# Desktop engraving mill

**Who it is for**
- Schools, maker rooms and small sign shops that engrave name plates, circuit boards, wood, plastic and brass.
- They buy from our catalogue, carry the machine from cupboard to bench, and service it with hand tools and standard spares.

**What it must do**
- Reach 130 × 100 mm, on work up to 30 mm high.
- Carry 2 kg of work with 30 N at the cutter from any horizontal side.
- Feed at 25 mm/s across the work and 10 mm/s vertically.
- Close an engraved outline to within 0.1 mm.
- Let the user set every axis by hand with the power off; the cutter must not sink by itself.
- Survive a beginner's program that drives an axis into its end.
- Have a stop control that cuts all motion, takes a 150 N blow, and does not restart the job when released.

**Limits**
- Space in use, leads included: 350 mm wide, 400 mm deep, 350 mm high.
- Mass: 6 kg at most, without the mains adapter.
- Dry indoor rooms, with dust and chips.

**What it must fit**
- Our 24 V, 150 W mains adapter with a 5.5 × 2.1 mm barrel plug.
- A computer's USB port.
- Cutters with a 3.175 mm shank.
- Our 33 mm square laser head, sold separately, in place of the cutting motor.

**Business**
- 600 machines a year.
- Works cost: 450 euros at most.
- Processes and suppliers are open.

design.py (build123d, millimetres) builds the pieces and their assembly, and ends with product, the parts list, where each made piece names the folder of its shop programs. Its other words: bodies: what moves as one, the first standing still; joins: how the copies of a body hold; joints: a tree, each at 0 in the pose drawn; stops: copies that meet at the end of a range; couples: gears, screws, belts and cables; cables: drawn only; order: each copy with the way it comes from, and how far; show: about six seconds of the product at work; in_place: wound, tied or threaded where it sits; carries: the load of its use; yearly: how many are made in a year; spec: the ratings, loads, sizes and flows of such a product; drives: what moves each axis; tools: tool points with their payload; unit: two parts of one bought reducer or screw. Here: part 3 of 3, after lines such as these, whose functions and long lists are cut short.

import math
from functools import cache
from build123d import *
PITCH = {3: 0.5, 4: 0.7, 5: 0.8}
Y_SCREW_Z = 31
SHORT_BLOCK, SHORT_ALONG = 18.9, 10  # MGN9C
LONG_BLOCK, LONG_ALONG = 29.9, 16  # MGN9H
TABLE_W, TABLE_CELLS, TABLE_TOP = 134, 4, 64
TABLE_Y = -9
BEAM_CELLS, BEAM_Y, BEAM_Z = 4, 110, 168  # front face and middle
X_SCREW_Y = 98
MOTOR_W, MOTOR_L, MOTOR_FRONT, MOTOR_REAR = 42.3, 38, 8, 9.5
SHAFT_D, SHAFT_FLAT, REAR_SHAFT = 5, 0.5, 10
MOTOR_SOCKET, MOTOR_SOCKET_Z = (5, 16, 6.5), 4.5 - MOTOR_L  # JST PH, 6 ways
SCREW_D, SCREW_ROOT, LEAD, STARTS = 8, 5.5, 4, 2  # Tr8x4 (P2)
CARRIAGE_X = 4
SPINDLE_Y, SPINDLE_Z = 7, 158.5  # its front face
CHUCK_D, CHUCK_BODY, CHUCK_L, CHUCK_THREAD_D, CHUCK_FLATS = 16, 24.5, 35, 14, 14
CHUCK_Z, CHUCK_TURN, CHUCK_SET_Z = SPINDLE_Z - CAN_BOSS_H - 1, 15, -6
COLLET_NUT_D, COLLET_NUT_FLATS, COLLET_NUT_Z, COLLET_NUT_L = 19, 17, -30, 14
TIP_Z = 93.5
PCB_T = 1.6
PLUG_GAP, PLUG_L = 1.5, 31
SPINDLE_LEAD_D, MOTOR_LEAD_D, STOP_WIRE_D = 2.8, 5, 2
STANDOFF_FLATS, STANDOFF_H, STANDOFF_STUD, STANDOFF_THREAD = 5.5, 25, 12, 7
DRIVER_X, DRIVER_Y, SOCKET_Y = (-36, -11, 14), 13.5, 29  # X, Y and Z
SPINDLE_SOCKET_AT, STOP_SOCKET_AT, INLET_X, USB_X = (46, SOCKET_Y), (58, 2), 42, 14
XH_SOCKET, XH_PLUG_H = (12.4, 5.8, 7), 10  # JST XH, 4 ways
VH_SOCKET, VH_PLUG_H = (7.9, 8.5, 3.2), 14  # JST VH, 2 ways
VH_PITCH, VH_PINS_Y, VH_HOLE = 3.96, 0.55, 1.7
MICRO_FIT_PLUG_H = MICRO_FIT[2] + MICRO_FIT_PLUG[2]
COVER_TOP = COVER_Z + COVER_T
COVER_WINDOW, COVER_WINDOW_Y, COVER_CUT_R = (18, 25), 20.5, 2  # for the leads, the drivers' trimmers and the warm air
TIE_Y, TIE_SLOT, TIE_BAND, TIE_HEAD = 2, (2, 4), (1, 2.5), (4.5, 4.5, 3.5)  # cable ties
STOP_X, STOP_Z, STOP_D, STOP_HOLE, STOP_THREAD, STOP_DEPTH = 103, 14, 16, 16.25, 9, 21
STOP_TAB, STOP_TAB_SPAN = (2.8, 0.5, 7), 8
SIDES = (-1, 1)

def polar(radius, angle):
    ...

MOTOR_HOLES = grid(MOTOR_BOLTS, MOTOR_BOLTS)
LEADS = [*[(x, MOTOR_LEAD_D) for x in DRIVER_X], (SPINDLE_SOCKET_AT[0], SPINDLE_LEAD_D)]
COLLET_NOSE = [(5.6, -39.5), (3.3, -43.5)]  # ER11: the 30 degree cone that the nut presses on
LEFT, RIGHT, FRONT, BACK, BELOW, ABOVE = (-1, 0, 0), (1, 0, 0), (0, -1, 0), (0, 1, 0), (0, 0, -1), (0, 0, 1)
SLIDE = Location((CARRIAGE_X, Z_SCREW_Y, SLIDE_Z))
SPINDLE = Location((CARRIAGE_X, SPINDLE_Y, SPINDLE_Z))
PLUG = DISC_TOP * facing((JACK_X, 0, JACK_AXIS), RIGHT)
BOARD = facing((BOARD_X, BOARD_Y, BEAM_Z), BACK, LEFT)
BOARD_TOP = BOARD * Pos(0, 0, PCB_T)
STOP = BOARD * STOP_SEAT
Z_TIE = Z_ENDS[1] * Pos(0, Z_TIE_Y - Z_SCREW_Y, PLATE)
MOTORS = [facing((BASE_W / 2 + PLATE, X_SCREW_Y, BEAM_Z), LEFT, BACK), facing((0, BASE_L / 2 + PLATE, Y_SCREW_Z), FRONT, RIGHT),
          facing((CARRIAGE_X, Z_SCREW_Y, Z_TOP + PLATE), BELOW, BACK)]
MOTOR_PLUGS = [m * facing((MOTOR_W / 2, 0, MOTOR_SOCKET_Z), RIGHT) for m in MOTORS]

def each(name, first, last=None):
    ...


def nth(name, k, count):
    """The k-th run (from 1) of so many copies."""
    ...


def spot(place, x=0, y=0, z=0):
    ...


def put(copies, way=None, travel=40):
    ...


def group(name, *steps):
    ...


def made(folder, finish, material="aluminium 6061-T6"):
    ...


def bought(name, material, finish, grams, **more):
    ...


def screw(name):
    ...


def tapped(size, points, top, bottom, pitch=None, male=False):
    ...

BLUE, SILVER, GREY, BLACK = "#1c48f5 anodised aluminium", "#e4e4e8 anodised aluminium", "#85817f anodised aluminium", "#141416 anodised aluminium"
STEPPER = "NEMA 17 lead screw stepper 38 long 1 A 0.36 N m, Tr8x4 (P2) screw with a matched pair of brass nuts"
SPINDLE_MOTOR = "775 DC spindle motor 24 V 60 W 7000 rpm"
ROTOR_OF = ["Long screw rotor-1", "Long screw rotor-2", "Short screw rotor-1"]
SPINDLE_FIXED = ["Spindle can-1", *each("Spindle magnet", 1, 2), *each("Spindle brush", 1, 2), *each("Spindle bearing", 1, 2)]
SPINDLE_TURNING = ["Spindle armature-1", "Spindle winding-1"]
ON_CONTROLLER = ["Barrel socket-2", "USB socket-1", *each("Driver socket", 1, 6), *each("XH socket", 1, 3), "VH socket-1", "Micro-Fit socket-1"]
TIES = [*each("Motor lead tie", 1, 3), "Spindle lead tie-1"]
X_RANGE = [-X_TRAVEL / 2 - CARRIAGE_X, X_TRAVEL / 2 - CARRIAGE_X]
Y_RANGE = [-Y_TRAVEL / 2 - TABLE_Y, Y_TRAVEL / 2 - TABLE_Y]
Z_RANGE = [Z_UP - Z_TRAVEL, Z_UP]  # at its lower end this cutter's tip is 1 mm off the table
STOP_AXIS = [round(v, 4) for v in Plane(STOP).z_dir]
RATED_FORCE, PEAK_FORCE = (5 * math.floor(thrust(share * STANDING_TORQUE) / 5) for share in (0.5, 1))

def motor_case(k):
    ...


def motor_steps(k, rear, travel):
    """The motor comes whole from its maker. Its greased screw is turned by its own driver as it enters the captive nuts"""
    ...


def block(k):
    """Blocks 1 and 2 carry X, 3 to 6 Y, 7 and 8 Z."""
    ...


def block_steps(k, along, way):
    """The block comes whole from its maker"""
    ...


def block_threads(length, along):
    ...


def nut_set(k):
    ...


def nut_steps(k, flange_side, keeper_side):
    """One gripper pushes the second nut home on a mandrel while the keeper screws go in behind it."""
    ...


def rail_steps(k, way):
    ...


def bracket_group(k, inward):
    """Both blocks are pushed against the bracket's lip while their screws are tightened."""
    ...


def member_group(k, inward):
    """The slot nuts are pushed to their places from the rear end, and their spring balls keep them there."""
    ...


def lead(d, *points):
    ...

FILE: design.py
def tied(k):
    """Lead k from its plug on the controller, out through its window and down through its tie."""
    x, d = LEADS[k]
    plug = spot(BOARD_TOP, x, SOCKET_Y, XH_PLUG_H if k < 3 else MICRO_FIT_PLUG_H)
    return [("frame", plug, BACK), *[("frame", spot(BOARD, x, y, COVER_TOP + d / 2), BELOW) for y in (COVER_WINDOW_Y - COVER_WINDOW[1] / 2, TIE_Y - TIE_SLOT[1])]]


def motor_end(k, body, way):
    return body, spot(MOTOR_PLUGS[k], z=MOTOR_SOCKET[0] + 2), way


def stop_wire(side):
    """From one pole of its plug, over and down, and from below to one tab of the stop button."""
    x, y, top = STOP_SOCKET_AT[0] - VH_PINS_Y, STOP_SOCKET_AT[1] + side * VH_PITCH / 2, PCB_T + VH_PLUG_H
    tab_y, tab_end = -side * STOP_TAB_SPAN / 2, -STOP_DEPTH - STOP_TAB[2]
    return lead(STOP_WIRE_D, ("frame", spot(BOARD, x, y, top), BACK), ("frame", spot(BOARD, x + 7, y, top + 7), LEFT),
                ("frame", spot(STOP, -9, tab_y, tab_end - 9), LEFT), ("frame", spot(STOP, 0, tab_y, tab_end), ABOVE))


product = {
    "name": "Desktop engraving mill",
    "yearly": 600,
    "pieces": {
        "Front plate": made("front_plate", BLUE),
        "Rear plate": made("rear_plate", BLUE),
        "Side member": made("side_member", SILVER, "aluminium 6063-T6"),
        "Left gantry plate": made("left_gantry_plate", BLUE),
        "Right gantry plate": made("right_gantry_plate", BLUE),
        "Beam": made("beam", SILVER, "aluminium 6063-T6"),
        "Table": made("table", SILVER, "aluminium 6063-T6"),
        "Table bracket": made("table_bracket", GREY),
        "Y nut seat": made("y_nut_seat", BLUE),
        "X carriage": made("x_carriage", BLUE),
        "Z back plate": made("z_back_plate", BLUE),
        "Z bottom lip": made("z_bottom_lip", BLUE),
        "Z top plate": made("z_top_plate", BLUE),
        "Z slide": made("z_slide", BLUE),
        "Spindle ring": made("spindle_ring", BLUE),
        "Knob": made("knob", BLACK),
        "Nut spring": made("nut_spring", "stainless steel", "stainless steel 304"),
        "Spindle board": made("spindle_board", "#2f5a3c plastic", "FR4"),
        "Controller board": made("controller_board", "#1f6b3a plastic", "FR4"),
        "Controller cover": made("controller_cover", "black plastic", "ABS"),
        "Foot": bought("rubber cabinet foot 20 x 9 with a steel washer moulded in", "rubber", "black rubber", 2.5),
        "Long rail": bought("MGN9 rail, 175 long", "bearing steel 100Cr6", "polished steel", 64),
        "Short rail": bought("MGN9 rail, 100 long", "bearing steel 100Cr6", "polished steel", 37),
        "Rail cap": bought("C3 cap for a rail's screw hole", "PA6", "#0b8d55 plastic", 0.04),
        "Long block": bought("MGN9H linear guide block", "bearing steel 100Cr6", "steel", 24, threads=block_threads(LONG_BLOCK, LONG_ALONG)),
        "Short block": bought("MGN9C linear guide block", "bearing steel 100Cr6", "steel", 14, threads=block_threads(SHORT_BLOCK, SHORT_ALONG)),
        "Block end": bought("ball return with end seal of an MGN9 block", "acetal (POM)", "#b01818 plastic", 0.6),
        "Block end screw": screw("ISO7045 M1.6x6"),
        "Motor front cap": bought(STEPPER, "aluminium A380", "#1e1c1e paint", 26, threads=tapped(3, MOTOR_HOLES, 0, -MOTOR_FRONT)),
        "Motor stator": bought(STEPPER, "electrical steel M400-50A", "#121212 paint", 95),
        "Motor winding": bought(STEPPER, "copper", "copper", 32),
        "Motor rear cap": bought(STEPPER, "aluminium A380", "#1e1c1e paint", 32),
        "Motor bearing": bought(STEPPER, "bearing steel 100Cr6", "steel", 5),
        "Motor tie screw": screw("ISO7045 M3x30"),
        "Long screw rotor": bought(STEPPER, "stainless steel 304", "stainless steel", 105),
        "Short screw rotor": bought(STEPPER, "stainless steel 304", "stainless steel", 76),
        "Lead nut": bought(STEPPER, "brass C360", "brass", 12),
        "Preload nut": bought(STEPPER, "brass C360", "brass", 4),
        "Bearing outer ring": {"bought": "BEARING 625"},
        "Bearing inner ring": {"bought": "BEARING 625"},
        "Spindle can": bought(SPINDLE_MOTOR, "steel DC01", "zinc steel", 105),
        "Spindle magnet": bought(SPINDLE_MOTOR, "ferrite", "#2a2a2c paint", 28),
        "Spindle brush": bought(SPINDLE_MOTOR, "brass C260", "brass", 2),
        "Spindle bearing": bought(SPINDLE_MOTOR, "bearing steel 100Cr6", "steel", 2.5),
        "Spindle armature": bought(SPINDLE_MOTOR, "steel C45", "steel", 115),
        "Spindle winding": bought(SPINDLE_MOTOR, "copper", "copper", 65),
        "Chuck": bought("ER11 chuck for a 5 mm shaft", "alloy steel 42CrMo4", "polished steel", 36, threads=[
            *tapped(CHUCK_THREAD_D, [(0, 0)], -CHUCK_BODY, -CHUCK_L, 0.75, True),
            *[{"male": False, "d": 4, "pitch": PITCH[4], "from": [0, s * CHUCK_D / 2, CHUCK_SET_Z], "to": [0, s * SHAFT_D / 2, CHUCK_SET_Z]} for s in SIDES]]),
        "Collet": bought("ER11 spring collet 3.175", "spring steel", "steel", 7),
        "Collet nut": bought("ER11 A collet nut M14x0.75", "alloy steel 42CrMo4", "blackened steel", 14, threads=tapped(CHUCK_THREAD_D, [(0, 0)], COLLET_NUT_Z, COLLET_NOSE[0][1], 0.75)),
        "Cutter": {"bought": "carbide engraving cutter 3.175, 20 degrees, 0.1 tip", "material": "carbide", "finish": "steel"},
        "Capacitor": bought("X2 film capacitor 100 nF 440 V, 15 mm pitch", "PP", "#ecd900 plastic", 3),  # no larger, or charging it trips the spindle driver's current limit
        "Lamp": bought("red LED 4.8 mm, 2 V 5 mA", "acrylic", "#d02010 plastic", 0.3),
        "Barrel socket": bought("high-current DC-005 socket 5.5 x 2.1, 30 V 8 A", "PBT-GF30", "#2c2c30 plastic", 1.5),
        "USB socket": bought("USB-C socket for USB 2.0, surface mounted", "stainless steel 304", "stainless steel", 0.8),
        "Plug barrel": bought("moulded DC plug 5.5 x 2.1, 5 A", "brass C260", "chrome", 1.5),
        "Plug grip": bought("moulded DC plug 5.5 x 2.1, 5 A", "PVC", "black plastic", 3),
        "Driver": bought("A4988 stepper driver module 35 V 2 A with heat sink", "FR4", "#b02020 plastic", 4),
        "Driver socket": bought("female header 1 x 8, 2.54 mm pitch, 3 A", "PBT-GF30", "black plastic", 0.6),
        "XH socket": bought("JST B4B-XH-A socket, 3 A", "PA6", "white plastic", 0.4),
        "XH plug": bought("JST XHP-4 plug, 3 A", "PA6", "white plastic", 0.5),
        "VH socket": bought("JST B2P-VH socket, 10 A", "PA6", "white plastic", 0.6),
        "VH plug": bought("JST VHR-2N plug, 10 A", "PA6", "white plastic", 0.8),
        "Micro-Fit socket": bought("Molex Micro-Fit 3.0 socket 43650-0215, 2 ways, 5 A", "PA6-GF30", "black plastic", 0.6),
        "Micro-Fit plug": bought("Molex Micro-Fit 3.0 plug 43645-0200, 2 ways, 5 A", "PBT-GF30", "black plastic", 0.5),
        "Motor plug": bought("JST PHR-6 plug, 2 A", "PA6", "white plastic", 0.4),
        "Stop button": bought("16 mm latching stop button, normally closed, 24 V DC 8 A", "PA6", "red plastic", 14, threads=tapped(STOP_D, [(0, 0)], 0, -STOP_THREAD, 1, True)),
        "Stop button nut": bought("panel nut M16x1", "brass C360", "chrome", 2.5, threads=tapped(STOP_D, [(0, 0)], 0, 3, 1)),
        "Motor lead tie": bought("cable tie 2.5 x 100, cut short", "PA6", "black plastic", 0.15, flexible=True),
        "Spindle lead tie": bought("cable tie 2.5 x 100, cut short", "PA6", "black plastic", 0.13, flexible=True),
        "Z lead tie": bought("cable tie 2.5 x 100, cut short", "PA6", "black plastic", 0.2, flexible=True),
        "Board spacer": bought("nylon spacer 10 x 3.2 x 5", "PA6", "black plastic", 0.4),
        "Standoff": bought("hexagon standoff M3 x 25 with a 12 mm stud", "brass C360", "brass", 5.7, threads=[
            *tapped(3, [(0, 0)], 0, -STANDOFF_STUD, male=True), *tapped(3, [(0, 0)], STANDOFF_H, STANDOFF_H - STANDOFF_THREAD)]),
        "Slot nut M3": bought("series 20 sliding slot nut M3", "mild steel S235", "zinc steel", 2.5, threads=tapped(3, [(0, 0)], -0.8, -5.2)),
        "Slot nut M5": bought("series 20 sliding slot nut M5 with a spring ball", "mild steel S235", "zinc steel", 2, threads=tapped(5, [(0, 0)], -0.8, -5.2)),
        "Cover screw": screw("ISO7380 M3x8"),
        "Frame screw": screw("ISO7380 M5x20"),
        "Gantry screw": screw("ISO7380 M5x12"),
        "Foot screw": screw("ISO7380 M4x12"),
        "Rail screw": screw("ISO4762 M3x8"),
        "Bracket screw": screw("ISO7380 M3x4"),
        "Table screw": screw("ISO7380 M5x16"),
        "Seat screw": screw("ISO4762 M4x25"),
        "Nut screw": screw("ISO4762 M3x10"),
        "Keeper screw": screw("ISO7380 M3x14"),
        "Motor screw": screw("ISO4762 M3x10"),
        "Z motor screw": screw("ISO4762 M3x14"),
        "Carriage screw": screw("ISO4762 M3x14"),
        "Z frame screw": screw("ISO4762 M4x16"),
        "X stop screw": screw("ISO4762 M3x6"),
        "Z stop screw": screw("ISO4762 M4x8"),
        "Slide screw": screw("ISO4762 M3x16"),
        "Ring screw": screw("ISO7380 M4x18"),
        "Pinch screw": screw("ISO4762 M4x16"),
        "Set screw": {"bought": "ISO4026 M4x5", "finish": "blackened steel"},
        "Dowel": {"bought": "ISO2338 3x10"},
        "Gantry dowel": {"bought": "ISO2338 5x10"},
    },
    "bodies": {
        "frame": ["Front plate-1"],
        "table": ["Table-1", *each("Table bracket", 1, 2), "Y nut seat-1", *nut_set(2), *[c for k in (3, 4, 5, 6) for c in block(k)],
                  *each("Bracket screw", 1, 16), *each("Table screw", 1, 4), *each("Seat screw", 1, 2)],
        "carriage": ["X carriage-1", *block(1), *block(2), *each("Carriage screw", 1, 8), *each("X stop screw", 1, 2), *nut_set(1), "Z back plate-1", "Z bottom lip-1", "Z top plate-1",
                     *each("Z frame screw", 1, 8), "Z stop screw-1", *each("Short rail", 1, 2), *each("Rail screw", 21, 26), *each("Rail cap", 17, 20),
                     *motor_case(3), *nth("Motor tie screw", 3, 4), *each("Z motor screw", 1, 4), "Motor plug-3", "Z lead tie-1"],
        "slide": ["Z slide-1", *block(7), *block(8), *each("Slide screw", 1, 8), *nut_set(3), *each("Spindle ring", 1, 2), *each("Dowel", 1, 4),
                  *each("Ring screw", 1, 4), *each("Pinch screw", 1, 2), *SPINDLE_FIXED, "Spindle board-1", "Capacitor-1", "Lamp-1", "Barrel socket-1", "Plug barrel-1", "Plug grip-1"],
        "spindle": [*SPINDLE_TURNING, "Chuck-1", "Collet-1", "Collet nut-1", "Cutter-1", *each("Set screw", 4, 5)],
        "X screw": [ROTOR_OF[0], "Knob-1", "Set screw-1", "Bearing inner ring-1"],
        "Y screw": [ROTOR_OF[1], "Knob-2", "Set screw-2", "Bearing inner ring-2"],
        "Z screw": [ROTOR_OF[2], "Knob-3", "Set screw-3"],
    },

    "joins": [
        *[[cap, f"Long rail-{k}", "press"] for k in (1, 2, 3, 4) for cap in nth("Rail cap", k, 4)],
        *[[cap, f"Short rail-{k}", "press"] for k in (1, 2) for cap in nth("Rail cap", k + 8, 2)],
        ["Bearing outer ring-1", "Left gantry plate-1", "press"], ["Bearing outer ring-2", "Front plate-1", "press"],
        *[[f"Bearing inner ring-{k}", ROTOR_OF[k - 1], "press"] for k in (1, 2)],  # a push fit that lets the screw be drawn out
        *[[pin, "Z slide-1", "press"] for pin in each("Dowel", 1, 4)],
        *[[pin, f"{side} gantry plate-1", "press"] for k, side in ((1, "Left"), (2, "Right")) for pin in nth("Gantry dowel", k, 4)],
        *[[clamp, "Spindle can-1", "clamp"] for clamp in each("Spindle ring", 1, 2)],
        ["Collet-1", "Cutter-1", "clamp"],  # closed by the collet nut's cone, with no screw across its slits
        *[[part, "Spindle board-1", "solder"] for part in (*each("Spindle brush", 1, 2), "Capacitor-1", "Lamp-1", "Barrel socket-1")],
        *[[part, "Controller board-1", "solder"] for part in ON_CONTROLLER],
        *[[tie, "Controller cover-1", "tie"] for tie in TIES], ["Z lead tie-1", "Z top plate-1", "tie"],
        # Plugs and drivers are held by their sprung contacts and latches, and come out by hand
        *[[f"Driver-{k}", socket, "press"] for k in (1, 2, 3) for socket in nth("Driver socket", k, 2)],
        ["Plug barrel-1", "Barrel socket-1", "press"],
        *[[f"XH plug-{k}", f"XH socket-{k}", "press"] for k in (1, 2, 3)],
        ["VH plug-1", "VH socket-1", "press"], ["Micro-Fit plug-1", "Micro-Fit socket-1", "press"],
        *[[f"Motor plug-{k}", f"Motor rear cap-{k}", "press"] for k in (1, 2, 3)],
    ],
    "joints": [
        {"name": "X", "type": "slide", "on": "frame", "moves": "carriage", "at": [CARRIAGE_X, X_SCREW_Y, BEAM_Z], "axis": RIGHT, "range": X_RANGE},
        {"name": "Y", "type": "slide", "on": "frame", "moves": "table", "at": [0, TABLE_Y, Y_SCREW_Z], "axis": BACK, "range": Y_RANGE},
        {"name": "Z", "type": "slide", "on": "carriage", "moves": "slide", "at": spot(SLIDE), "axis": ABOVE, "range": Z_RANGE},
        {"name": "spindle", "type": "hinge", "on": "slide", "moves": "spindle", "at": spot(SPINDLE), "axis": BELOW},
        {"name": "X screw", "type": "hinge", "on": "frame", "moves": "X screw", "at": spot(MOTORS[0]), "axis": RIGHT},
        {"name": "Y screw", "type": "hinge", "on": "frame", "moves": "Y screw", "at": spot(MOTORS[1]), "axis": BACK},
        {"name": "Z screw", "type": "hinge", "on": "carriage", "moves": "Z screw", "at": spot(MOTORS[2]), "axis": ABOVE},
    ],
    "stops": [
        {"joint": "X", "at": X_RANGE[0], "between": ["X stop screw-1", "Left gantry plate-1"]},
        {"joint": "X", "at": X_RANGE[1], "between": ["X stop screw-2", "Right gantry plate-1"]},
        {"joint": "Y", "at": Y_RANGE[0], "between": ["Table bracket-1", "Front plate-1"]},
        {"joint": "Y", "at": Y_RANGE[1], "between": ["Table bracket-1", "Rear plate-1"]},
        {"joint": "Z", "at": Z_RANGE[0], "between": ["Z slide-1", "Z stop screw-1"]},
        {"joint": "Z", "at": Z_RANGE[1], "between": ["Spindle ring-2", "Z motor screw-1"]},
    ],
    "couples": [{"follows": f"{axis} screw", "drive": axis, "ratio": -360 / LEAD, "between": [ROTOR_OF[k], f"Lead nut-{k + 1}"], "unit": True} for k, axis in enumerate("XYZ")],
    "drives": [
        *[{"joint": axis, "by": [f"Motor stator-{k + 1}", ROTOR_OF[k]], "rated": RATED_FORCE, "peak": PEAK_FORCE, "speed": speed}
          for k, (axis, speed) in enumerate(zip("XYZ", (25, 25, 10)))],
        {"joint": "spindle", "by": ["Spindle can-1", "Spindle armature-1"], "rated": 0.04, "peak": 0.12, "speed": 7000 * 6},
    ],
    "tools": [{"on": "Cutter-1", "at": [CARRIAGE_X, SPINDLE_Y, TIP_Z], "payload_kg": 0}, {"on": "Table-1", "at": [0, TABLE_Y, TABLE_TOP], "payload_kg": 2}],
    "carries": [{"on": ["Table-1"], "newtons": 50}],  # 2 kg of work and 30 N from the cutter
    # Supply: 24 V, 6.25 A from an outside adapter with its own overload cut-out, into Barrel socket-2 and through a MOSFET that blocks a reversed adapter.
    # 24 V rail, 5.5 A at the peak: through the stop button (two AWG 18 wires from VH plug-1), which cuts all four drives. Its loss also resets GRBL, so that nothing restarts.
    # Stepper rail, 24 V, 1.4 A: from the 24 V rail through a 2 A slow-blow fuse to three A4988 modules.
    # 5 V rail, 0.1 A: XL1509 step-down converter behind a 0.5 A slow-blow fuse ahead of the stop button, or USB through a diode, for the ATmega328P, the CH340C and the drivers' logic.
    #   A TVS array at the USB socket guards its data lines and its 5 V.
    # X, Y and Z steppers: 1.2 A peak a phase from Driver-1, -2 and -3, by four-core leads (AWG 24) from XH plug-1, -2, -3 to Motor plug-1, -2, -3.
    # Spindle: 1.5 A running; PWM from a DRV8874 that holds a start or a jam to 4 A (0.12 N m), by a two-core lead (AWG 22) from Micro-Fit plug-1 to the barrel plug.
    #   A self-resetting fuse on the spindle board, which holds 1.85 A, switches a stalled motor off.
    # The axes run open loop, without brakes, encoders or limit switches; the sockets for the adapter and USB, and those planned for a touch probe and for limit switches, are reached from below.
    "cables": [
        lead(MOTOR_LEAD_D, *tied(0), ("frame", (86, 169, 142), RIGHT), ("frame", (128, 164, 154), (0.75, -0.5, 0.45)), motor_end(0, "frame", FRONT)),
        lead(MOTOR_LEAD_D, *tied(1), ("frame", (64, 178, 142), (1, 0.1, -0.25)), ("frame", (93, 170, 120), (0.27, -0.25, -1)),
             ("frame", (110, 155, 60), (0, -0.1, -1)), ("frame", (80, 144, Y_SCREW_Z), LEFT), motor_end(1, "frame", LEFT)),
        lead(MOTOR_LEAD_D, *tied(2), ("frame", (11, 188, 145), BACK), ("frame", (11, 209, 166), ABOVE), ("frame", (10, 205, 205), (0, -0.3, 1)),
             *[("carriage", spot(Z_TIE, y=y, z=MOTOR_LEAD_D / 2), FRONT) for y in (7, -5)], ("carriage", spot(Z_TIE, y=-21, z=18), ABOVE), motor_end(2, "carriage", FRONT)),
        lead(SPINDLE_LEAD_D, *tied(3), ("frame", (15, 178, 135), (1, 0.2, 0)), ("frame", (66, 192, 178), (0.35, 0, 1)), ("frame", (74, 155, 211), (0, -1, 0.12)),
             ("carriage", (70, 85, 223), (-0.07, -1, 0.17)), ("slide", (64.5, 14, 236.5), (-0.2, -1, 0.3)), ("slide", spot(PLUG, z=PLUG_GAP + PLUG_L), LEFT)),
        *[stop_wire(side) for side in SIDES],
    ],
    # All set screws and the screws in the Z slide go in with medium thread lock; lead screws, nuts and rails get lithium grease.
    "order": [
        bracket_group(1, RIGHT), bracket_group(2, LEFT),
        group("Y nut", put("Y nut seat-1"), *nut_steps(2, FRONT, BELOW)),
        put("Table-1"), put("@Y nut", BELOW), put(each("Seat screw", 1, 2), ABOVE),
        put("@runner 1", LEFT), put(each("Table screw", 1, 2), LEFT), put("@runner 2", RIGHT), put(each("Table screw", 3, 4), RIGHT),
        # Each rail is slid into its own two blocks, so the table sets the members' spacing; the end plates' holes leave them 0.25 each way to take it.
        member_group(1, RIGHT), put("@member 1", BACK, 170), member_group(2, LEFT), put("@member 2", BACK, 170),
        group("front", put("Front plate-1"), put(["Bearing outer ring-2", "Bearing inner ring-2"], BACK)),
        put("@front", FRONT), put(each("Frame screw", 1, 4), FRONT),  # tightened with the table at the front
        group("Y drive", put("Rear plate-1"), *motor_steps(2, BACK, 240), put(each("Motor screw", 5, 8), FRONT)),
        put("@Y drive", BACK, 240), put(each("Frame screw", 5, 8), BACK),  # tightened with the table at the rear
        put(each("Foot", 1, 4), BELOW), put(each("Foot screw", 1, 4), BELOW),
        group("carriage", put("X carriage-1"), *nut_steps(1, RIGHT, FRONT), put("X stop screw-1", LEFT), put("X stop screw-2", RIGHT),
              *block_steps(1, RIGHT, BACK), *block_steps(2, RIGHT, BACK), put(each("Carriage screw", 1, 8), FRONT)),
        group("left plate", put("Left gantry plate-1"), put(["Bearing outer ring-1", "Bearing inner ring-1"], RIGHT), put(nth("Gantry dowel", 1, 4), RIGHT)),
        group("X drive", put("Right gantry plate-1"), put(nth("Gantry dowel", 2, 4), LEFT), *motor_steps(1, RIGHT, 240), put(each("Motor screw", 1, 4), LEFT)),
        group("beam", put("Beam-1"), *rail_steps(1, FRONT), *rail_steps(2, FRONT), put(each("Slot nut M3", 3, 4), RIGHT, 150), put(each("Slot nut M3", 1, 2), RIGHT),
              put("@carriage", RIGHT, 140)),
        put("@left plate", LEFT), put(each("Gantry screw", 1, 4), LEFT), put("@beam", RIGHT), put(each("Frame screw", 9, 10), LEFT),
        put("@X drive", RIGHT, 240), put(each("Gantry screw", 5, 8), RIGHT), put(each("Frame screw", 11, 12), RIGHT),
        group("Z frame", put("Z back plate-1"), put("Z bottom lip-1", BELOW), put(each("Z frame screw", 5, 6), BELOW), *rail_steps(5, FRONT), *rail_steps(6, FRONT), put("Z stop screw-1", FRONT)),
        put("@Z frame", FRONT), put(each("Z frame screw", 1, 4), FRONT),
        group("slide", put("Z slide-1"), put(each("Dowel", 1, 2), BELOW), put(each("Dowel", 3, 4), ABOVE), *nut_steps(3, ABOVE, FRONT),
              *block_steps(7, ABOVE, BACK), *block_steps(8, ABOVE, BACK), put(each("Slide screw", 1, 8), FRONT),
              put("Spindle ring-1", BELOW), put(each("Ring screw", 1, 2), BELOW), put("Spindle ring-2", ABOVE), put(each("Ring screw", 3, 4), ABOVE)),
        put("@slide", ABOVE, 70),
        group("Z drive", put("Z top plate-1"), *motor_steps(3, ABOVE, 130), put(each("Z motor screw", 1, 4), BELOW)),
        put("@Z drive", ABOVE, 130), put(each("Z frame screw", 7, 8), ABOVE, 60),
        group("spindle board", put("Spindle board-1"), put(["Capacitor-1", "Lamp-1", "Barrel socket-1"], ABOVE)),
        group("spindle", put(SPINDLE_FIXED + SPINDLE_TURNING), put("@spindle board", ABOVE), put("Chuck-1", BELOW),
              put("Set screw-4", [*polar(1, CHUCK_TURN - 90), 0], 15), put("Set screw-5", [*polar(1, CHUCK_TURN + 90), 0], 15)),
        put("@spindle", ABOVE, 110), put(each("Pinch screw", 1, 2), FRONT),
        put("Collet-1", BELOW, 20), put("Collet nut-1", BELOW, 20), put("Cutter-1", BELOW, 20),  # the collet is clipped into its nut first, and the nut tightened last
        put("Knob-1", LEFT), put("Set screw-1", BACK, 15), put("Knob-2", FRONT), put("Set screw-2", BELOW, 15), put("Knob-3", ABOVE), put("Set screw-3", BACK, 15),
        group("cover", put("Controller cover-1"), put("Stop button-1", STOP_AXIS), put("Stop button nut-1", [-v for v in STOP_AXIS], 27)),
        group("controller", put("Controller board-1"), put(ON_CONTROLLER, BACK), put(each("Driver", 1, 3), BACK)),
        put(each("Board spacer", 1, 4), BACK), put("@controller", BACK), put(each("Standoff", 1, 4), BACK),
        put([*each("XH plug", 1, 3), "VH plug-1", "Micro-Fit plug-1", "Motor plug-1", "Motor plug-3"], BACK), put("Motor plug-2", RIGHT), put(["Plug barrel-1", "Plug grip-1"], RIGHT),
        put("@cover", BACK, 50), put(each("Cover screw", 1, 4), BACK),  # the leads are threaded through its windows before they are plugged in
        {"put": [*TIES, "Z lead tie-1"], "in_place": "tied"},
    ],
    "show": [
        {"move": {"X": -55, "Y": 45, "spindle": 720}, "seconds": 1},
        {"move": {"Z": -28, "spindle": 1800}, "seconds": 0.8},
        {"move": {"X": 48, "spindle": 3240}, "seconds": 1.1},
        {"move": {"Y": -15, "spindle": 4320}, "seconds": 0.8},
        {"move": {"X": -55, "spindle": 5760}, "seconds": 1.1},
        {"move": {"X": 0, "Y": 20, "spindle": 6840}, "seconds": 0.8},
        {"move": {"Z": 0, "Y": 0, "spindle": 7560}, "seconds": 0.8},
    ],
    "spec": {
        "grams": 4700,
        "size": [280, None, 286],
        "volts": 24,
        "watts": 150,
        "loads": [{"on": "Collet nut-1", "newtons": 30, "way": RIGHT}, {"on": "Collet nut-1", "newtons": 30, "way": BACK},
                  {"on": "Stop button-1", "newtons": 150, "way": BELOW}],
    },
}
